**Cold cathode vacuum gauge head, small clamped flange**

**Who needs it and why**
- Builders and users of coating plants, furnaces and research chambers, who need a robust high vacuum reading on a standard port.
- Our controller holds all the electronics. The head is passive and joined to it by one cable.

**What it must do**
- Read from 2e-9 to 1e-3 mbar, and start by itself at the low end.
- Leak less than 1e-9 mbar l/s.
- Survive 8 bar overpressure (9 bar absolute) of inert gas.
- Survive baking at 150 °C with only the cable removed.
- Take 30 N sideways on the cable, 30 mm beyond the jack's mouth.

**Service**
- Deposits build up. Users must reach and clean all fouled surfaces, and renew the seal, with hand tools.
- The magnet must come off while the head stays under vacuum, and return to the same place.

**Fits to**
- DN 25 ISO-KF: flange Ø40, rim 3 mm, back 15°, recess Ø26.2 x 2.5 mm. The clamp's bore is Ø32; it needs the first 12 mm above the flange face.
- SHV cable plug, IEC 60498. Jack barrel Ø9.6, bore Ø8.15 x 10.9 deep, two Ø2 studs 11 across, 4.2 below the mouth. Insulator face 1.8 below the mouth, its bore Ø4.9 to 16 deep; pin Ø1.35, 5 below the mouth.
- Controller: up to 3.3 kV DC, at most 0.7 mA; earth returns through the cable screen.

**Size and mass**
- At most Ø70, because ports sit 75 mm apart.
- At most 105 mm high from the flange face, and 700 g.

**Volume, cost and making**
- 1,500 a year; factory cost at most €150.
- We are a vacuum instrument maker with machining, clean assembly and leak testing. Regional suppliers offer moulding, casting, sheet metal, presswork, technical ceramics, joining, heat treatment, magnets and plating.

# The design

**A discharge that survives at 2e-9 mbar**

A Penning cell, with a ring anode between two cathode plates, is the simplest cold cathode gauge. Below about 1e-7 mbar its discharge tends to drift or go out, so it loses at the bottom of the range. I choose an inverted magnetron: a thin anode pin on the axis of an earthed tube, with the magnetic field along the pin. Electrons circle the pin and live long enough to ionise thin gas.

The measuring space is Ø22.5 and 20 mm long. It lies between two magnetic poles, a rear pole and a perforated insert near the inlet. The chamber wall must not short the field, so it is non-magnetic 304L.

**Magnets outside the vacuum**

Two ferrite rings, 60 x 32 x 10, surround the tube between mild steel pole plates. Baking with the magnet in place rules out ordinary neodymium grades. Samarium cobalt would survive, but the cost aim points to ferrite. A 72 mm ring would break the Ø70 limit. A third 60 mm ring would lengthen the cell, but it adds 99 g, plus about 8 g of jacket and 20 g of tube. That makes about 730 g against 700, so there are two.

I estimate 0.11 T in the cell, still to be tested. The plates are 6 mm thick. If a ring gave its full 0.38 T over its 2,023 mm² face, the plate's section at the ring's bore would carry 2,023 x 0.38 / (π x 32 x 6) = 1.3 T, below saturation.

The rings are bonded over Ø31.2 spigots, which still enter a fired bore that is 2% small (31.36). A 0.5 mm stainless jacket, rolled over both plates' rims, holds the stack together.

**Taking the magnet off under vacuum**

The magnet unit slides off over the connector, so nothing above its seat may be wider than its Ø29.2 bore. This settles how the anode is sealed. A bought feedthrough on a DN 16 KF joint has a Ø30 flange, which would have to come off first and let air in. Instead, four M4 screws sunk in a Ø28.5 pressure piece clamp the anode.

The unit stops on a 30° cone on the chamber, which centres it. A radial set screw would push it aside by its 0.15 mm play. I use a 1 mm slotted plate of hard stainless, which wedges under the sloping flank of a groove in the neck and draws the unit onto the cone. It engages by (30 - 28.2) / 2 = 0.9 mm. After half a turn of one hexagon screw it pulls back 2 mm and is clear.

**An anode that can be cleaned, and a seal that can be renewed**

A feedthrough brazed into the body would leave the pin in the way when the cell is polished, and its ceramic out of reach. Here an alumina ceramic carries the pin and sits on a 7 x 2 FKM O-ring. The pressure piece stops metal to metal on the rear pole, so the screws cannot overtighten the seal. The cord is squeezed from 2 to 1.5 mm, 25%, and fills about 79% of its space. A stainless ring inside it stops air pressure from pushing it inward. A copper washer spreads the clamping load on the ceramic.

At 8 bar the gas pushes the ceramic outward with 0.8 x π/4 x 12² = 90 N, or 23 N per screw.

**Keeping 3.3 kV on the pin**

A plain 7 mm thick ceramic offers only a short surface path. A post round the pin and a moat round the post make it about 12.8 mm on the air side. The PTFE connector insulator reaches over the post into the moat.

The pin is Ø1.5 molybdenum, stiff and slow to sputter. The ceramic guides it over 8.5 mm with 0.05 play, so the tip can lean by 0.05 / 8.5 x 37 = 0.22 mm. With the plays of seat, weld lip and insert it is up to 0.32 off centre, where the nominal gap to the insert is 1.75.

**Starting in thin gas**

At low pressure a smooth pin may wait long for its first electrons. A 0.4 mm spring steel aid grips the pin and holds four sharp tips 1 mm from the wall of a recess in the rear pole. Its half discs also cover most of the anode hole, which shades the ceramic and O-ring from sputtered metal. The pin's Ø2 waist stops the aid at one end and the ceramic at the other.

**The cable end**

A bulkhead jack with a soldered lead needs roughly 20 mm of space behind it, giving about 111 mm of height against 105. I let a slit, gilded beryllium copper contact plug straight onto the anode.

The shell is brass, in one with its base, so side load meets no pressed joint. The cable's 30 N acts 54 mm above the base's underside. The base bears on the pressure piece out to a radius of 13.75, inside the edge chamfer. That puts 30 x 54 / 13.75 = 118 N on the rim, and about 57 MPa in the 2 mm base beside the barrel. Even soft C360 brass yields only at about 125 MPa.

**How the pieces are made at 1,500 a year**

- **Chamber, poles, centring ring, pressure piece, pole plates, shell and contact** are turned, with drilling or milling where needed. Flange face, bores and circlip groove of the chamber come from one chucking.
- **Rear pole to chamber** is laser welded through the whole wall from outside. The root lies flush in the bore and can be inspected through the flange. The pole therefore needs a weldable magnetic stainless; the loose insert can be a free-cutting one.
- **Ceramic** is pressed, fired and ground, so it has no undercuts.
- **Anode pin** is ground from Ø2 wire on both sides of its waist, then brazed into the ceramic.
- **PTFE insulator** is turned and drilled.
- **Ignition aid, copper washer and locking plate** are laser cut. A die would not pay.
- **Jacket** is sawn from tube and rolled at assembly.

Magnets, O-ring, circlip, screws and spring washers are bought in stock sizes.

**Order of assembly**

1. Weld rear pole to chamber; passivate and clean.
2. Lay in centring ring and O-ring. Add the brazed anode, copper washer and pressure piece, and tighten its four screws to the stop.
3. Through the flange, push the ignition aid up to the waist with a tube. Fit pole insert and circlip, then leak test.
4. Press the connector together and screw it on.
5. Build the magnet unit from the magnetised rings and roll its jacket.
6. Slide it on; fit locking plate, wave washer and screw.

**Check against the brief**

- **Range and self-starting:** to be tested. The field is only an estimate.
- **Leak rate:** to be tested on every head. Permeation through the O-ring counts most at the low end.
- **8 bar:** met. The thinnest pressure wall, the 1.2 mm weld skirt, sees 0.8 x 11.25 / 1.225 = 7.3 MPa; the pole's steel yields above 200.
- **150 °C bake:** to be tested. FKM, PTFE, ferrite and a 200 °C epoxy are chosen for it.
- **Cable load:** met, about 57 MPa at worst against 125.
- **Cleaning:** met by layout. Insert, aid and anode come out with circlip pliers, tweezers and a 3 mm key, and the O-ring then lies open to be renewed. A tube pushes the aid back on.
- **Magnet removal:** met for taking it off; return to the same place to be tested. It needs a 7 mm spanner, and the cone restores height and centring. The angle is free, and return to the same place isn't shown for it: the rings can sit (32 - 31.2) / 2 = 0.4 mm off centre on their spigots. Before release, readings must be compared at several angles, and a mark or key added if they differ.
- **Flange and jack:** met, to the given sizes. The Ø30 neck passes the clamp's Ø32 bore, and the lowest screw head is 14.5 mm above the flange face, and still over 14 when loosened, against 12.
- **3.3 kV:** insulation to be tested on every head. Earth runs from the cable screen through shell, pressure piece and rear pole to the chamber, metal on metal.
- **Size:** met, Ø63.5 x 91.5 mm against Ø70 x 105. The locking plate, when drawn back, reaches 33.3 mm from the axis, against 35.
- **Mass:** met, about 600 g against 700.
- **€150:** not costed; parts and working time must be priced before release. Ferrite magnets, stock bought parts and laser-cut flat pieces serve it.

Weak spots I accept:
- The long pin magnifies small errors; with every play at its limit the tip is 0.32 mm off centre.
- The aid leaves part of the anode hole open, so some metal still reaches the ceramic.
- The contact grips the pin's full diameter over only about 1.2 mm.
- Ferrite rings vary, so each head must keep its own magnet unit.

design.py (build123d, millimetres) builds the pieces and their assembly, and ends with product, the parts list, where each made piece names the folder of its shop programs. Its other words: bodies: what moves as one, the first standing still; joins: how the copies of a body hold; joints: a tree, each at 0 in the pose drawn; after: joints that move first; holds_by: the pair that keeps a setting, or hand, or load; flexible: thin and springy; stops: copies that meet at the end of a range; order: each copy with the way it comes from, and how far; show: about six seconds of the product at work; set: formed after fitting; comes_out: pulls right out; yearly: how many are made in a year; spec: the ratings, loads, sizes and flows of such a product.

FILE: design.py
"""Cold cathode gauge head (inverted magnetron): DN 25 ISO-KF flange, FKM sealed anode, SHV jack."""
import math

from build123d import *


EDGE, FINE_EDGE = 0.3, 0.1  # edge breaks
LEAD_ANGLE = 30  # of lead-ins, from the axis
LEAD = math.tan(math.radians(LEAD_ANGLE))
SLIP = 0.05  # play of centring seats, off the shaft

# M4 fasteners
M4, M4_PITCH, M4_CORE, M4_CLEAR = 4, 0.7, 3.3, 4.5
HEAD_D, HEAD_H, KEY, KEY_DEPTH = 7, 4, 3, 2.2  # ISO 4762
HEX_AF, HEX_H = 7, 2.8  # ISO 4017
WASHER_BORE, WASHER_T = 4.3, 0.5  # ribbed lock washer
WAVE_D = 9  # DIN 137 wave washer, flat under its tight screw
CLAMP_SCREW_L, BASE_SCREW_L, LOCK_SCREW_L = 10, 8, 6

# Chamber; its flange is DN 25 ISO-KF to ISO 2861
FLANGE_D, FLANGE_T, FLANGE_TAPER = 40, 3, 15
RECESS_D, RECESS_H = 26.2, 2.5  # takes the KF centring ring
NECK_D, NECK_FILLET = 30, 0.5  # within the 32 bore of the KF clamp
TUBE_D = 28.9
SHOULDER_Z = 20  # foot of the cone that stops and centres the magnet unit
MOUTH_D, CELL_D = 24, 22.5  # inlet and measuring space

# Weld: the rear pole's skirt butts on the tube, flush with its bore. A lip on the air side centres it
# and melts into the bead, which lies sunk in a relief
SEAM_Z, SKIRT_D, SKIRT_H, SKIRT_CHAMFER, LIP_H = 44.5, 25, 1.5, 0.2, 0.6
WELD_D, WELD_L, WELD_RAMP = 26.5, 1.5, 1

# Pole insert: its rim is part of a ball, so it cannot jam; the field draws it onto its shoulder
INSERT_D, INSERT_T, INSERT_Z = MOUTH_D - 0.1, 5, 21
ANODE_HOLE, GAS_HOLE, GAS_PCD, GAS_HOLES = 5, 5, 15, 4

# Flat DIN 472 circlip; its groove is widened on the unloaded side, to run on under the insert
CLIP_GROOVE_D, CLIP_GROOVE_W, CLIP_PLAY = 25.2, 1.6, 0.2
CLIP_T, CLIP_BACK, CLIP_LUG, CLIP_EYE, CLIP_GAP = 1.2, 2.6, 4.4, 2, 5.2

# Rear pole, from its pole face
POLE_H, POLE_CHAMFER = 10.5, 0.5
PILOT_D, PILOT_H, PILOT_GAP = 25, 1, 0.1  # centres the pressure piece, which stops on its top
SEAT_D, SEAT_H = 12, 5
AID_ROOM_D, AID_ROOM_H = 10, 2.5  # recess round the ignition aid
CLAMP_PCD, CLAMP_SCREWS, PATTERN_START = 19, 4, 45
POLE_THREAD_L, POLE_DRILL_L = 7, 8.2  # with the tap's lead; blind, outside the vacuum

# Seal: the 2 mm cord is squeezed by 25%; seat, pocket, ceramic and washer each hold 0.02 in height
ORING_BORE, ORING_CORD, SEAL_GAP = 7, 2, 1.5
RING_SUNK, RING_H, RING_CHAMFER = 1, 2.2, 0.2  # centring ring, clear of the ceramic
CUSHION_BORE, CUSHION_D, CUSHION_T = 8, 11.8, 0.5  # soft washer on the ceramic

# Anode; the pin's thicker waist stops the ceramic at one end and the ignition aid at the other
PIN_D, PIN_L, PIN_POINT, WAIST_D = 1.5, 44, 0.7, 2
CERAMIC_D, CERAMIC_H, CERAMIC_BORE = SEAT_D - SLIP, 7, PIN_D + 0.05  # the bore keeps the pin on the axis
BRAZE_D, BRAZE_L = PIN_D + 0.15, 3  # room for metallising and braze at the bore's vacuum end

# A moat in each face of the ceramic and a post round the pin give over 12.5 mm of glazed creepage in air;
# in the vacuum the moat's outer wall lies in the centring ring's shadow
MOAT_D, MOAT_H, POST_D, POST_H, POST_SUNK = 6.4, 2.5, 3.6, 5, 0.5

# Ignition aid: an open spring ring with tips, whose ends carry two half discs. These grip the pin
# and cover the anode hole against sputtered metal
AID_T, AID_D, AID_WEB, AID_SLIT, AID_GRIP = 0.4, 7, 0.5, 0.4, 0.3
AID_TIPS, AID_TIP_R = 4, 0.5
AID_GAP, AID_CLEAR = 1, 1.5  # from the tips to the wall of the recess, and to its floor

# Pressure piece
CAP_D, CAP_H, CAP_CHAMFER = 28.5, 12, 0.5
CAP_BEVEL_H, CAP_BEVEL = 1.5, 30
SINK_D, SINK_H = 7.5, 6  # counterbores
POCKET_D = 12.2  # clear of the ceramic
HUB_SEAT_D, HUB_SEAT_H, CAP_THREAD_L = 10, 5, 8

# Connector shell: SHV jack to IEC 60498, turned in one with its round base
BASE_T, BASE_PCD = 2, 20
HUB_H = 3.5
SHELL_H, BODY_D, BODY_H, BARREL_D = 22, 10.5, 10.5, 9.6
STUD_D, STUD_SPAN, STUD_DOWN = 2, 11, 4.2
JACK_BORE, JACK_DEPTH, SHELL_BORE = 8.15, 10.9, 6.5

# Connector insulator and contact, with SHV depths from the shell's mouth; the contact is
# caught between the insulator's shoulder and the ceramic
SLEEVE_D, SLEEVE_DOWN, WELL_D, WELL_DOWN = SHELL_BORE + 0.05, 1.8, 4.9, 16
COLLAR_D, COLLAR_T = 9.5, 1.4  # the collar is caught under the hub
NOSE_D, NOSE_BORE, NOSE_GAP = 6, 4.2, 0.3  # the nose goes over the ceramic's post into its moat
STEM_HOLE, STEM_GRIP, BEAD_D = 2.03, 3, NOSE_BORE - 0.1  # a bead centres and stops the contact
TIP_D, TIP_L, TIP_DOWN, TIP_CONE, STEM_D = 1.35, 5.3, 5, 0.6, STEM_HOLE + 0.02
SOCKET_D, SOCKET_BORE, SOCKET_DEPTH, SOCKET_SLIT = 2.5, PIN_D - 0.1, 6.5, 1  # two tines spring on the anode

# Magnet unit
MAGNET_D, MAGNET_BORE, MAGNET_T, MAGNET_CHAMFER, MAGNETS = 60, 32, 10, 0.8, 2
PLATE_D, PLATE_T, PLATE_Z, PLATE_CHAMFER = 54, 6, 18, 0.5
PLATE_BORE, PLATE_LEAD, RIM_T = 29.2, 1, 1.3
SPIGOT_D, SPIGOT_H = 31.2, 3  # centres a magnet, whose fired bore may be 2% small
JACKET_D, JACKET_T, JACKET_R, JACKET_MOUTH = 63.5, 0.5, 2.5, 55

# Magnet lock behind the neck: the plate runs in a channel of the lower pole plate and wedges under
# the sloping flank of a groove, which draws the magnet unit onto its cone
LOCK_Y, LOCK_W, LOCK_T, LOCK_TRAVEL, LOCK_SPARE = 22, 14, 1, 2, 0.5
LOCK_NOSE_D, LOCK_TAIL, LOCK_CORNER, EAR_SPAN, EAR_W = 28.2, 8, 1, 20, 3
CHANNEL_W, CHANNEL_H = LOCK_W + 0.3, 0.8
LOCK_GROOVE_D, LOCK_FLANK = 27, 30
LOOSEN = 180  # degrees of the screw; the wave washer still keeps the plate where it is put

# Heights over the flange face
CLIP_Z = INSERT_Z - CLIP_PLAY - CLIP_T
PIN_Z = INSERT_Z + INSERT_T / 2
POLE_Z = SEAM_Z + SKIRT_H
WAIST_Z = POLE_Z + AID_ROOM_H - AID_CLEAR
CAP_Z = POLE_Z + POLE_H - PILOT_H
SEAT_Z = POLE_Z + POLE_H - SEAT_H
CERAMIC_Z = SEAT_Z + SEAL_GAP
CUSHION_Z = CERAMIC_Z + CERAMIC_H
SINK_Z = CAP_Z + CAP_H - SINK_H
HUB_Z = CAP_Z + CAP_H - HUB_H
SHELL_Z = CAP_Z + CAP_H + BASE_T
TOP_Z = SHELL_Z + SHELL_H
NOSE_Z = CUSHION_Z - MOAT_H + NOSE_GAP
CONTACT_Z = CUSHION_Z + POST_H + NOSE_GAP
MAGNET_Z = PLATE_Z + PLATE_T
LOCK_Z = PLATE_Z + CHANNEL_H - LOCK_T
LOCK_GROOVE_Z = LOCK_Z - M4_PITCH  # the plate still enters with its screw a whole turn loose
FLANK_ROOT_Z, FLANK_MOUTH_Z = (LOCK_Z + LOCK_T + (d - LOCK_NOSE_D) / 2 * math.tan(math.radians(LOCK_FLANK))
                               for d in (LOCK_GROOVE_D, NECK_D))

# Lengths that follow from them
CHAMBER_H = SEAM_Z + LIP_H
STACK_H = MAGNETS * MAGNET_T
POCKET_H = CUSHION_Z + CUSHION_T - CAP_Z
WAIST_FROM, WAIST_TO = WAIST_Z - PIN_Z, CERAMIC_Z + POST_SUNK - PIN_Z
SLEEVE_L = TOP_Z - SLEEVE_DOWN - NOSE_Z
COLLAR_AT = HUB_Z - COLLAR_T - NOSE_Z
WELL_AT = TOP_Z - WELL_DOWN - NOSE_Z
NOSE_DEPTH = WELL_AT - STEM_GRIP
SOCKET_L = NOSE_Z + NOSE_DEPTH - CONTACT_Z
CONTACT_L = TOP_Z - TIP_DOWN - CONTACT_Z
STUD_AT = SHELL_H - STUD_DOWN

GAS_PLACES = PolarLocations(GAS_PCD / 2, GAS_HOLES, PATTERN_START).locations
CLAMP_PLACES = PolarLocations(CLAMP_PCD / 2, CLAMP_SCREWS, PATTERN_START).locations
BASE_PLACES = PolarLocations(BASE_PCD / 2, 2).locations


def boss(d, z0, z1, mode=Mode.ADD):
    """A cylinder on the axis, between two heights."""
    with Locations((0, 0, (z0 + z1) / 2)):
        Cylinder(d / 2, z1 - z0, mode=mode)


def bore(d, z0, z1):
    boss(d, z0, z1, Mode.SUBTRACT)


def funnel(d, throat, mouth):
    """A lead-in that widens a bore from one height to its mouth."""
    with BuildSketch(Plane.XZ, mode=Mode.PRIVATE) as section:
        Polygon((0, throat), (d / 2, throat), (d / 2 + abs(mouth - throat) * LEAD, mouth), (0, mouth), align=None)
    revolve(section.sketch, Axis.Z, mode=Mode.SUBTRACT)


def rims(builder, *circles):
    """The circular edges at each (diameter, height)."""
    return [edge for edge in builder.edges().filter_by(GeomType.CIRCLE)
            if any(math.dist((2 * edge.radius, edge.arc_center.Z), circle) < 0.001 for circle in circles)]


def make_chamber():
    neck_z = FLANGE_T + (FLANGE_D - NECK_D) / 2 * math.tan(math.radians(FLANGE_TAPER))
    tube_z, land = SHOULDER_Z + (NECK_D - TUBE_D) / 2 / LEAD, SEAM_Z - WELD_L
    with BuildPart() as chamber:
        with BuildSketch(Plane.XZ):
            Polygon((0, 0), (FLANGE_D / 2, 0), (FLANGE_D / 2, FLANGE_T), (NECK_D / 2, neck_z),
                    (NECK_D / 2, SHOULDER_Z), (TUBE_D / 2, tube_z), (TUBE_D / 2, land - WELD_RAMP),
                    (WELD_D / 2, land), (WELD_D / 2, CHAMBER_H), (0, CHAMBER_H), align=None)
            Polygon((LOCK_GROOVE_D / 2, LOCK_GROOVE_Z), (NECK_D / 2, LOCK_GROOVE_Z), (NECK_D / 2, FLANK_MOUTH_Z),
                    (LOCK_GROOVE_D / 2, FLANK_ROOT_Z), align=None, mode=Mode.SUBTRACT)
        revolve(axis=Axis.Z)
        bore(CELL_D, 0, CHAMBER_H)
        bore(SKIRT_D, SEAM_Z, CHAMBER_H)
        bore(MOUTH_D, 0, INSERT_Z + INSERT_T)
        bore(RECESS_D, 0, RECESS_H)
        bore(CLIP_GROOVE_D, CLIP_Z, CLIP_Z + CLIP_GROOVE_W)
        fillet(rims(chamber, (NECK_D, neck_z)), NECK_FILLET)
        chamfer(rims(chamber, (FLANGE_D, 0), (RECESS_D, 0), (MOUTH_D, RECESS_H)), EDGE)
        chamfer(rims(chamber, (FLANGE_D, FLANGE_T)), FINE_EDGE)
    return chamber.part


def make_rear_pole():
    floor, step, skirt = POLE_H - SEAT_H, POLE_H - PILOT_H - PILOT_GAP, SKIRT_D - SLIP
    with BuildPart() as pole:
        with BuildSketch(Plane.XZ):
            Polygon((0, -SKIRT_H), (skirt / 2, -SKIRT_H), (skirt / 2, 0), (TUBE_D / 2, WELD_RAMP),
                    (TUBE_D / 2, step), (0, step), align=None)
        revolve(axis=Axis.Z)
        boss(PILOT_D - SLIP, step, POLE_H)
        bore(CELL_D, -SKIRT_H, 0)
        bore(AID_ROOM_D, 0, AID_ROOM_H)
        bore(ANODE_HOLE, 0, POLE_H)
        bore(ORING_BORE, floor - RING_SUNK, floor)
        bore(SEAT_D, floor, POLE_H)
        chamfer(rims(pole, (skirt, -SKIRT_H)), SKIRT_CHAMFER)
        chamfer(rims(pole, (TUBE_D, step)), POLE_CHAMFER)
        chamfer(rims(pole, (SEAT_D, POLE_H), (PILOT_D - SLIP, POLE_H), (ANODE_HOLE, AID_ROOM_H)), EDGE)
        chamfer(rims(pole, (ORING_BORE, floor)), FINE_EDGE)
        with Locations((0, 0, POLE_H)), Locations(*CLAMP_PLACES):
            CounterBoreHole(M4_CORE / 2, M4 / 2, POLE_THREAD_L, POLE_DRILL_L)
    return pole.part


def make_pole_insert():
    with BuildPart() as insert:
        with BuildSketch(Plane.XZ), Locations((0, INSERT_T / 2)):
            Circle(INSERT_D / 2)
            Rectangle(INSERT_D, INSERT_T, align=(Align.MIN, Align.CENTER), mode=Mode.INTERSECT)
        revolve(axis=Axis.Z)
        bore(ANODE_HOLE, 0, INSERT_T)
        with Locations(*GAS_PLACES):
            Hole(GAS_HOLE / 2)
    return insert.part


def make_centring_ring():
    with BuildPart() as ring:
        boss(ORING_BORE - SLIP, 0, RING_H)
        bore(ANODE_HOLE, 0, RING_H)
        chamfer(ring.edges().filter_by(GeomType.CIRCLE), RING_CHAMFER)
    return ring.part


def make_ceramic(stock=0):
    """With stock, it is the fired blank before grinding."""
    low, high, top = -stock, CERAMIC_H + stock, CERAMIC_H + POST_H
    floors = MOAT_H, CERAMIC_H - MOAT_H
    with BuildPart() as ceramic:
        boss(CERAMIC_D + 2 * stock, low, high)
        chamfer(ceramic.edges().filter_by(GeomType.CIRCLE), EDGE + 2 * stock)
        bore(MOAT_D, low, floors[0])
        bore(MOAT_D, floors[1], high)
        boss(POST_D, POST_SUNK, top)
        bore(CERAMIC_BORE, low, top)
        bore(BRAZE_D, low, POST_SUNK + BRAZE_L)
        fillet(rims(ceramic, *[(d, z) for d in (MOAT_D, POST_D) for z in floors]), EDGE)
        chamfer(rims(ceramic, (POST_D, POST_SUNK), (POST_D, top)), EDGE)
    return ceramic.part


def make_anode_pin():
    tip = PIN_D / 2 - PIN_POINT * LEAD
    with BuildPart() as pin:
        with BuildSketch(Plane.XZ):
            Polygon((0, 0), (tip, 0), (PIN_D / 2, PIN_POINT), (PIN_D / 2, PIN_L - PIN_POINT), (tip, PIN_L),
                    (0, PIN_L), align=None)
        revolve(axis=Axis.Z)
        boss(WAIST_D, WAIST_FROM, WAIST_TO)
    return pin.part


def make_ignition_aid():
    """Drawn as cut: the pin springs the half discs apart by AID_GRIP."""
    inner = AID_D / 2 - AID_WEB
    with BuildPart() as aid:
        with BuildSketch():  # spring ring and tips
            Circle(AID_D / 2)
            with PolarLocations(AID_ROOM_D / 2 - AID_GAP - AID_TIP_R, AID_TIPS, PATTERN_START):
                RegularPolygon(AID_TIP_R, 3, align=None)
            Circle(inner, mode=Mode.SUBTRACT)
            Rectangle(AID_D, AID_SLIT, align=(Align.MIN, Align.CENTER), mode=Mode.SUBTRACT)
        extrude(amount=AID_T)
        with BuildSketch():  # half discs, each on a bridge to one end of the ring
            Circle(inner - AID_SLIT)
            Rectangle(inner + AID_WEB / 2, AID_SLIT + 3 * AID_WEB, align=(Align.MIN, Align.CENTER))
            with Locations((0, -AID_GRIP / 2)):
                Circle(PIN_D / 2, mode=Mode.SUBTRACT)
            split(bisect_by=Plane.ZX.offset(AID_SLIT / 2))
            mirror(about=Plane.XZ)
        extrude(amount=AID_T)
    return aid.part


def make_pressure_piece():
    foot = CAP_D / 2 - CAP_BEVEL_H * math.tan(math.radians(CAP_BEVEL))
    with BuildPart() as cap:
        with BuildSketch(Plane.XZ):
            Polygon((0, 0), (foot, 0), (CAP_D / 2, CAP_BEVEL_H), (CAP_D / 2, CAP_H), (0, CAP_H), align=None)
        revolve(axis=Axis.Z)
        bore(CUSHION_BORE, 0, CAP_H)
        bore(PILOT_D, 0, PILOT_H)
        bore(POCKET_D, 0, POCKET_H)
        bore(HUB_SEAT_D, CAP_H - HUB_SEAT_H, CAP_H)
        chamfer(rims(cap, (CAP_D, CAP_H)), CAP_CHAMFER)
        chamfer(rims(cap, (POCKET_D, PILOT_H), (HUB_SEAT_D, CAP_H)), EDGE)
        chamfer(rims(cap, (PILOT_D, 0)), FINE_EDGE)
        with Locations((0, 0, CAP_H)):
            with Locations(*CLAMP_PLACES):
                CounterBoreHole(M4_CLEAR / 2, SINK_D / 2, SINK_H)
            with Locations(*BASE_PLACES):
                CounterBoreHole(M4_CORE / 2, M4 / 2, CAP_THREAD_L)
    return cap.part


def make_connector_shell():
    end = -BASE_T - HUB_H
    with BuildPart() as shell:
        with BuildSketch(Plane.XZ), Locations((0, STUD_AT)):  # bayonet studs, with turned ends
            Circle(STUD_D / 2)
        extrude(amount=STUD_SPAN, both=True)
        boss(STUD_SPAN, 0, SHELL_H, Mode.INTERSECT)
        boss(HUB_SEAT_D - SLIP, end, -BASE_T)
        boss(CAP_D, -BASE_T, 0)
        boss(BODY_D, 0, BODY_H)
        boss(BARREL_D, BODY_H, SHELL_H)
        bore(SHELL_BORE, end, SHELL_H)
        bore(JACK_BORE, SHELL_H - JACK_DEPTH, SHELL_H)
        chamfer(rims(shell, (HUB_SEAT_D - SLIP, end), (SHELL_BORE, end), (CAP_D, -BASE_T), (CAP_D, 0),
                     (JACK_BORE, SHELL_H)), EDGE)
        chamfer(rims(shell, (BARREL_D, SHELL_H)), FINE_EDGE)
        with Locations(*BASE_PLACES):
            Hole(M4_CLEAR / 2)
    return shell.part


def make_connector_insulator():
    with BuildPart() as sleeve:
        boss(NOSE_D, 0, MOAT_H)
        boss(SLEEVE_D, MOAT_H, SLEEVE_L)
        boss(COLLAR_D, COLLAR_AT, COLLAR_AT + COLLAR_T)
        bore(STEM_HOLE, 0, SLEEVE_L)
        bore(NOSE_BORE, 0, NOSE_DEPTH)
        bore(WELL_D, WELL_AT, SLEEVE_L)
        chamfer(rims(sleeve, (NOSE_D, 0), (NOSE_BORE, 0), (SLEEVE_D, SLEEVE_L)), EDGE)
    return sleeve.part


def make_contact():
    root = CONTACT_L - TIP_L
    with BuildPart() as contact:
        with BuildSketch(Plane.XZ):
            Polygon((0, 0), (SOCKET_D / 2, 0), (SOCKET_D / 2, SOCKET_L), (STEM_D / 2, SOCKET_L),
                    (STEM_D / 2, root - TIP_CONE), (TIP_D / 2, root), (TIP_D / 2, CONTACT_L), (0, CONTACT_L),
                    align=None)
        revolve(axis=Axis.Z)
        boss(BEAD_D, SOCKET_DEPTH, SOCKET_L)
        bore(SOCKET_BORE, 0, SOCKET_DEPTH)
        chamfer(rims(contact, (TIP_D, CONTACT_L), (SOCKET_BORE, 0)), EDGE)
        chamfer(rims(contact, (BEAD_D, SOCKET_DEPTH), (BEAD_D, SOCKET_L)), FINE_EDGE)
        Box(2 * SOCKET_D, SOCKET_SLIT, 2 * SOCKET_DEPTH, mode=Mode.SUBTRACT)
    return contact.part


def make_upper_pole_plate():
    """Its magnet face is at z = 0. The rim is the form over which the jacket is rolled."""
    bend, crown = JACKET_R - JACKET_T, JACKET_D / 2 - JACKET_R
    edge = crown + math.sqrt(bend ** 2 - (bend - RIM_T) ** 2)
    with BuildPart() as plate:
        with BuildSketch(Plane.XZ):
            with BuildLine():
                Polyline((edge, 0), (0, 0), (0, PLATE_T), (PLATE_D / 2, PLATE_T), (PLATE_D / 2, RIM_T), (crown, RIM_T))
                RadiusArc((crown, RIM_T), (edge, 0), bend)
            make_face()
        revolve(axis=Axis.Z)
        boss(SPIGOT_D, -SPIGOT_H, 0)
        bore(PLATE_BORE, -SPIGOT_H, PLATE_T)
        funnel(PLATE_BORE, PLATE_LEAD - SPIGOT_H, -SPIGOT_H)
        chamfer(rims(plate, (PLATE_D, PLATE_T)), PLATE_CHAMFER)
        chamfer(rims(plate, (PLATE_BORE, PLATE_T)), EDGE)
    return plate.part


def make_lower_pole_plate():
    """The upper plate with a funnel that seats on the chamber's cone, and the lock's channel and thread."""
    throat = MAGNET_Z - SHOULDER_Z - (NECK_D - PLATE_BORE) / 2 / LEAD
    with BuildPart() as plate:
        add(make_upper_pole_plate())
        funnel(PLATE_BORE, throat, PLATE_T)
        with Locations((0, LOCK_Y, PLATE_T)):
            Box(CHANNEL_W, PLATE_D / 2, 2 * CHANNEL_H, mode=Mode.SUBTRACT)
            Hole(M4 / 2)
    return plate.part


def make_jacket():
    inside = STACK_H + 2 * RIM_T
    with BuildPart() as jacket:
        with BuildSketch(Plane.XZ):
            RectangleRounded(JACKET_D, inside + 2 * JACKET_T, JACKET_R)
            RectangleRounded(JACKET_D - 2 * JACKET_T, inside, JACKET_R - JACKET_T, mode=Mode.SUBTRACT)
            split(bisect_by=Plane.YZ.offset(JACKET_MOUTH / 2))
        revolve(axis=Axis.Z)
    return jacket.part


def make_locking_plate():
    """Its origin is on the screw when locked; the hollow nose lies in the chamber's groove."""
    with BuildPart() as plate:
        with BuildSketch() as flat:
            with Locations((0, -LOCK_Y)):
                Rectangle(LOCK_W, LOCK_Y + LOCK_TAIL, align=(Align.CENTER, Align.MIN))
                Circle(LOCK_NOSE_D / 2, mode=Mode.SUBTRACT)
            with Locations((0, LOCK_TAIL - EAR_W / 2)):  # ears to pull it by
                Rectangle(EAR_SPAN, EAR_W)
            fillet(flat.vertices(), LOCK_CORNER)
            with Locations((0, (LOCK_SPARE - LOCK_TRAVEL) / 2)):
                SlotOverall(LOCK_TRAVEL + LOCK_SPARE + M4, M4_CLEAR, rotation=90, mode=Mode.SUBTRACT)
        extrude(amount=LOCK_T)
    return plate.part


def make_magnet():
    with BuildPart() as magnet:
        boss(MAGNET_D, 0, MAGNET_T)
        bore(MAGNET_BORE, 0, MAGNET_T)
        chamfer(magnet.edges().filter_by(GeomType.CIRCLE), MAGNET_CHAMFER)
    return magnet.part


def make_circlip():
    outer = CLIP_GROOVE_D / 2
    reach, across = outer - CLIP_LUG + CLIP_EYE, CLIP_GAP / 2 + CLIP_EYE
    eyes = [(side * across, -math.sqrt(reach ** 2 - across ** 2)) for side in (-1, 1)]
    with BuildPart() as clip:
        with BuildSketch():
            Circle(outer)
            with Locations((0, -0.2 * CLIP_BACK)):  # the ring thins towards its lugs
                Circle(outer - 0.8 * CLIP_BACK, mode=Mode.SUBTRACT)
            Rectangle(2 * across, outer, align=(Align.CENTER, Align.MAX), mode=Mode.SUBTRACT)
            with Locations(*eyes):
                Circle(CLIP_EYE)
                Circle(CLIP_EYE / 2, mode=Mode.SUBTRACT)
        extrude(amount=CLIP_T)
    return clip.part


def make_o_ring():
    with BuildPart() as ring:
        Torus((ORING_BORE + ORING_CORD) / 2, ORING_CORD / 2)
    return ring.part


def make_washer(hole, d, t):
    with BuildPart() as washer:
        boss(d, 0, t)
        bore(hole, 0, t)
    return washer.part


def make_soft_washer():
    return make_washer(CUSHION_BORE, CUSHION_D, CUSHION_T)


def make_socket_screw(length):
    with BuildPart() as screw:
        boss(M4, -length, 0)
        boss(HEAD_D, 0, HEAD_H)
        fillet(rims(screw, (HEAD_D, HEAD_H)), HEAD_H / 8)
        chamfer(rims(screw, (M4, -length)), EDGE)
        with BuildSketch(Plane.XY.offset(HEAD_H)):
            RegularPolygon(KEY / 2, 6, major_radius=False)
        extrude(amount=-KEY_DEPTH, mode=Mode.SUBTRACT)
    return screw.part


def make_lock_screw():
    with BuildPart() as screw:
        with BuildSketch():
            RegularPolygon(HEX_AF / 2, 6, major_radius=False)
        extrude(amount=HEX_H)
        boss(M4, -LOCK_SCREW_L, 0)
        chamfer(rims(screw, (M4, -LOCK_SCREW_L)), EDGE)
    return screw.part


if __name__ == "__main__":
    magnet = make_magnet()
    lock_washer = make_washer(WASHER_BORE, HEAD_D, WASHER_T)
    clamp_screw, base_screw = make_socket_screw(CLAMP_SCREW_L), make_socket_screw(BASE_SCREW_L)
    flip = Rot(0, 180, 0)
    assembly = Compound(children=[
        Pos(0, 0, 0) * make_chamber(),  # Chamber-1
        Pos(0, 0, POLE_Z) * make_rear_pole(),  # Rear pole-1
        Pos(0, 0, INSERT_Z) * make_pole_insert(),  # Pole insert-1
        Pos(0, 0, CLIP_Z) * make_circlip(),  # Circlip-1
        Pos(0, 0, SEAT_Z - RING_SUNK) * make_centring_ring(),  # Centring ring-1
        Pos(0, 0, SEAT_Z + SEAL_GAP / 2) * make_o_ring(),  # O-ring-1
        Pos(0, 0, CERAMIC_Z) * make_ceramic(),  # Ceramic-1
        Pos(0, 0, PIN_Z) * make_anode_pin(),  # Anode pin-1
        Pos(0, 0, WAIST_Z - AID_T) * make_ignition_aid(),  # Ignition aid-1
        Pos(0, 0, CUSHION_Z) * make_soft_washer(),  # Soft washer-1
        Pos(0, 0, CAP_Z) * make_pressure_piece(),  # Pressure piece-1
        *[Pos(0, 0, SINK_Z) * place * lock_washer for place in CLAMP_PLACES],  # Lock washer
        *[Pos(0, 0, SINK_Z + WASHER_T) * place * clamp_screw for place in CLAMP_PLACES],  # Clamp screw
        Pos(0, 0, NOSE_Z) * make_connector_insulator(),  # Connector insulator-1
        Pos(0, 0, CONTACT_Z) * make_contact(),  # Contact-1
        Pos(0, 0, SHELL_Z) * make_connector_shell(),  # Connector shell-1
        *[Pos(0, 0, SHELL_Z) * place * lock_washer for place in BASE_PLACES],  # Lock washer
        *[Pos(0, 0, SHELL_Z + WASHER_T) * place * base_screw for place in BASE_PLACES],  # Connector screw
        Pos(0, 0, MAGNET_Z) * flip * make_lower_pole_plate(),  # Lower pole plate-1
        *[Pos(0, 0, MAGNET_Z + i * MAGNET_T) * magnet for i in range(MAGNETS)],  # Ring magnet
        Pos(0, 0, MAGNET_Z + STACK_H) * make_upper_pole_plate(),  # Upper pole plate-1
        Pos(0, 0, MAGNET_Z + STACK_H / 2) * make_jacket(),  # Jacket-1
        Pos(0, LOCK_Y, LOCK_Z) * make_locking_plate(),  # Locking plate-1
        Pos(0, LOCK_Y, LOCK_Z) * flip * make_washer(WASHER_BORE, WAVE_D, WASHER_T),  # Wave washer-1
        Pos(0, LOCK_Y, LOCK_Z - WASHER_T) * flip * make_lock_screw(),  # Lock screw-1
    ])

ABOVE, BELOW = [0, 0, 1], [0, 0, -1]
LIFT = TOP_Z - LOCK_Z + WASHER_T + HEX_H
UNSCREW = round(360 * (LOCK_SCREW_L - WASHER_T - LOCK_T) / M4_PITCH)

product = {
    "name": "Cold cathode gauge head",
    "yearly": 1500,
    "pieces": {
        "Chamber": {"folder": "chamber", "material": "stainless steel 304L", "finish": "stainless steel"},
        # Both inner poles are magnetic stainless. The welded one is 1.4511, a niobium-stabilised 430
        # that is low in carbon and sulphur
        "Rear pole": {"folder": "rear_pole", "material": "stainless steel 430", "finish": "stainless steel"},
        # The loose one is free-cutting 1.4104
        "Pole insert": {"folder": "pole_insert", "material": "stainless steel 430", "finish": "stainless steel"},
        "Centring ring": {"folder": "centring_ring", "material": "stainless steel 304L", "finish": "stainless steel"},
        "Ceramic": {"folder": "ceramic", "material": "ceramic Al2O3", "finish": "white ceramic"},
        "Anode pin": {"folder": "anode_pin", "material": "molybdenum", "finish": "molybdenum"},
        "Ignition aid": {"folder": "ignition_aid", "material": "stainless spring steel 301",
                         "finish": "stainless steel", "flexible": True},
        "Pressure piece": {"folder": "pressure_piece", "material": "stainless steel 304", "finish": "stainless steel"},
        "Soft washer": {"folder": "soft_washer", "material": "copper", "finish": "copper"},
        # The shell is the earthed outer conductor; contact, anode pin and ignition aid are live
        "Connector shell": {"folder": "connector_shell", "material": "brass C360", "finish": "nickel"},
        "Connector insulator": {"folder": "connector_insulator", "material": "PTFE", "finish": "white plastic"},
        "Contact": {"folder": "contact", "material": "beryllium copper", "finish": "gold", "flexible": True},
        "Lower pole plate": {"folder": "lower_pole_plate", "material": "mild steel S235", "finish": "nickel"},
        "Upper pole plate": {"folder": "upper_pole_plate", "material": "mild steel S235", "finish": "nickel"},
        "Jacket": {"folder": "jacket", "material": "stainless steel 304", "finish": "matt stainless steel",
                   "set": True},
        "Locking plate": {"folder": "locking_plate", "material": "stainless spring steel 301",
                          "finish": "stainless steel"},
        "Ring magnet": {"bought": "ferrite ring magnet 60 x 32 x 10, magnetised along", "material": "hard ferrite",
                        "finish": "blackened grey ferrite", "grams": 99},
        "Circlip": {"bought": "bore circlip DIN 472 24 x 1.2, stainless",
                    "material": "stainless spring steel 301", "finish": "stainless steel", "grams": 1.4,
                    "flexible": True},
        "O-ring": {"bought": "ORING 7x2", "material": "rubber FKM", "finish": "black rubber"},
        "Lock washer": {"bought": "ribbed lock washer M4, 4.3 x 7 x 0.5, stainless",
                        "material": "stainless spring steel 301", "finish": "stainless steel", "grams": 0.1},
        "Wave washer": {"bought": "DIN137 M4", "material": "stainless spring steel 301", "finish": "stainless steel"},
        "Clamp screw": {"bought": "ISO4762 M4x10", "material": "stainless steel 304", "finish": "stainless steel"},
        "Connector screw": {"bought": "ISO4762 M4x8", "material": "stainless steel 304", "finish": "stainless steel"},
        "Lock screw": {"bought": "ISO4017 M4x6", "material": "stainless steel 304", "finish": "stainless steel"},
    },
    "bodies": {
        "head": ["Chamber-1"],
        "magnet unit": ["Lower pole plate-1", "Ring magnet-1", "Ring magnet-2", "Upper pole plate-1", "Jacket-1"],
        "locking plate": ["Locking plate-1"],
        "lock screw": ["Lock screw-1", "Wave washer-1"],  # the washer follows the screw but need not turn
    },
    "joins": [
        # Laser weld through the whole wall, under argon: its root closes the bore and is seen through the flange
        ["Rear pole-1", "Chamber-1", "weld"],
        ["Anode pin-1", "Ceramic-1", "braze"],  # at the waist, with a silver-palladium filler that wets molybdenum
        ["Ignition aid-1", "Anode pin-1", "clamp"],
        ["Circlip-1", "Chamber-1", "snap"],  # closed with pliers and let go in its groove
        ["Connector insulator-1", "Connector shell-1", "press"],
        ["Contact-1", "Connector insulator-1", "press"],
        ["Contact-1", "Anode pin-1", "clamp"],
        # Epoxy rated for 200 C fills the gap round each spigot; the ground faces stay bare
        ["Ring magnet-1", "Lower pole plate-1", "glue"],
        ["Ring magnet-2", "Upper pole plate-1", "glue"],
        ["Ring magnet-2", "Ring magnet-1", "magnet"],
        # The jacket's edges are rolled over the rims of both plates
        ["Jacket-1", "Lower pole plate-1", "crimp"],
        ["Jacket-1", "Upper pole plate-1", "crimp"],
    ],
    "joints": [
        # The magnets are centred, so the unit may be locked at any angle
        {"name": "lift", "type": "turn-slide", "on": "head", "moves": "magnet unit", "at": [0, 0, MAGNET_Z],
         "axis": ABOVE, "range": [0, LIFT], "comes_out": True, "after": {"loosen": LOOSEN, "unlock": LOCK_TRAVEL},
         "holds_by": ["Locking plate-1", "Chamber-1"]},
        {"name": "unlock", "type": "slide", "on": "magnet unit", "moves": "locking plate", "at": [0, LOCK_Y, LOCK_Z],
         "axis": [0, 1, 0], "range": [0, LOCK_TRAVEL], "after": {"loosen": LOOSEN},
         "holds_by": ["Wave washer-1", "Locking plate-1"]},
        {"name": "loosen", "type": "screw", "on": "magnet unit", "moves": "lock screw", "at": [0, LOCK_Y, LOCK_Z],
         "axis": BELOW, "pitch": M4_PITCH, "range": [0, UNSCREW], "comes_out": True},
    ],
    "stops": [
        {"joint": "lift.slide", "at": 0, "between": ["Lower pole plate-1", "Chamber-1"]},
        {"joint": "unlock", "at": 0, "between": ["Locking plate-1", "Chamber-1"]},
        {"joint": "unlock", "at": LOCK_TRAVEL, "between": ["Locking plate-1", "Lock screw-1"]},
    ],
    "order": [
        {"put": ["Chamber-1"]},
        {"put": ["Rear pole-1"], "from": ABOVE, "travel": 10},
        {"put": ["Centring ring-1"], "from": ABOVE, "travel": 15},
        {"put": ["O-ring-1"], "from": ABOVE, "travel": 15},
        {"group": "anode", "steps": [
            {"put": ["Ceramic-1"]},
            {"put": ["Anode pin-1"], "from": BELOW, "travel": 20}]},
        {"put": ["@anode"], "from": ABOVE, "travel": 45},
        {"put": ["Soft washer-1"], "from": ABOVE, "travel": 10},
        {"put": ["Pressure piece-1"], "from": ABOVE, "travel": 15},
        {"put": [f"Lock washer-{i + 1}" for i in range(CLAMP_SCREWS)], "from": ABOVE, "travel": 15},
        {"put": [f"Clamp screw-{i + 1}" for i in range(CLAMP_SCREWS)], "from": ABOVE, "travel": 25},
        {"put": ["Ignition aid-1"], "from": BELOW, "travel": 50},  # a tube pushes it along the pin, up to the waist
        {"put": ["Pole insert-1"], "from": BELOW, "travel": 30},
        {"put": ["Circlip-1"], "from": BELOW, "travel": 30},
        {"group": "connector", "steps": [
            {"put": ["Connector insulator-1"]},
            {"put": ["Contact-1"], "from": BELOW, "travel": 35},
            {"put": ["Connector shell-1"], "from": ABOVE, "travel": 30}]},
        {"put": ["@connector"], "from": ABOVE, "travel": 20},
        {"put": ["Lock washer-5", "Lock washer-6"], "from": ABOVE, "travel": 30},
        {"put": ["Connector screw-1", "Connector screw-2"], "from": ABOVE, "travel": 35},
        {"group": "magnet unit", "steps": [
            {"put": ["Lower pole plate-1"]},
            {"put": ["Ring magnet-1"], "from": ABOVE, "travel": 15},
            {"put": ["Ring magnet-2"], "from": ABOVE, "travel": 15},
            {"put": ["Upper pole plate-1"], "from": ABOVE, "travel": 15},
            {"put": ["Jacket-1"], "from": ABOVE, "travel": 40}]},
        {"put": ["@magnet unit"], "from": ABOVE, "travel": LIFT},
        {"put": ["Locking plate-1"], "from": [0, 1, 0], "travel": 25},
        {"put": ["Wave washer-1"], "from": [0, 1, 0], "travel": 20},
        {"put": ["Lock screw-1"], "path": [[0, 0, -LOCK_SCREW_L - 1], [0, 20, 0]]},
    ],
    # Nothing moves while it measures; for service the magnet unit is unlocked and lifted off
    "show": [
        {"move": {"loosen": LOOSEN}, "seconds": 0.8},
        {"move": {"unlock": LOCK_TRAVEL}, "seconds": 0.5},
        {"move": {"lift.slide": LIFT}, "seconds": 1.8},
        {"move": {"lift.slide": 0}, "seconds": 1.8},
        {"move": {"unlock": 0}, "seconds": 0.5},
        {"move": {"loosen": 0}, "seconds": 0.8},
    ],
    "spec": {
        "size": [JACKET_D, JACKET_D, TOP_Z], "grams": 600,
        "mates": [["Chamber-1", "KF25 flange", [0, 0, 0], BELOW],
                  ["Connector shell-1", "SHV jack", [0, 0, TOP_Z], ABOVE]],
        "vacuum": ["Chamber-1", "Rear pole-1", "Pole insert-1", "Circlip-1", "Centring ring-1", "O-ring-1",
                   "Ceramic-1", "Anode pin-1", "Ignition aid-1"],
        # The separate controller supplies the DC voltage and limits the current to 0.7 mA
        "mbar": 2e-9, "bar": 9, "bake_c": 150, "range_c": [5, 80], "volts": 3300, "watts": 2.3, "ip": 40,
        "loads": [{"in": "Chamber-1", "bar": 9}],
    },
}
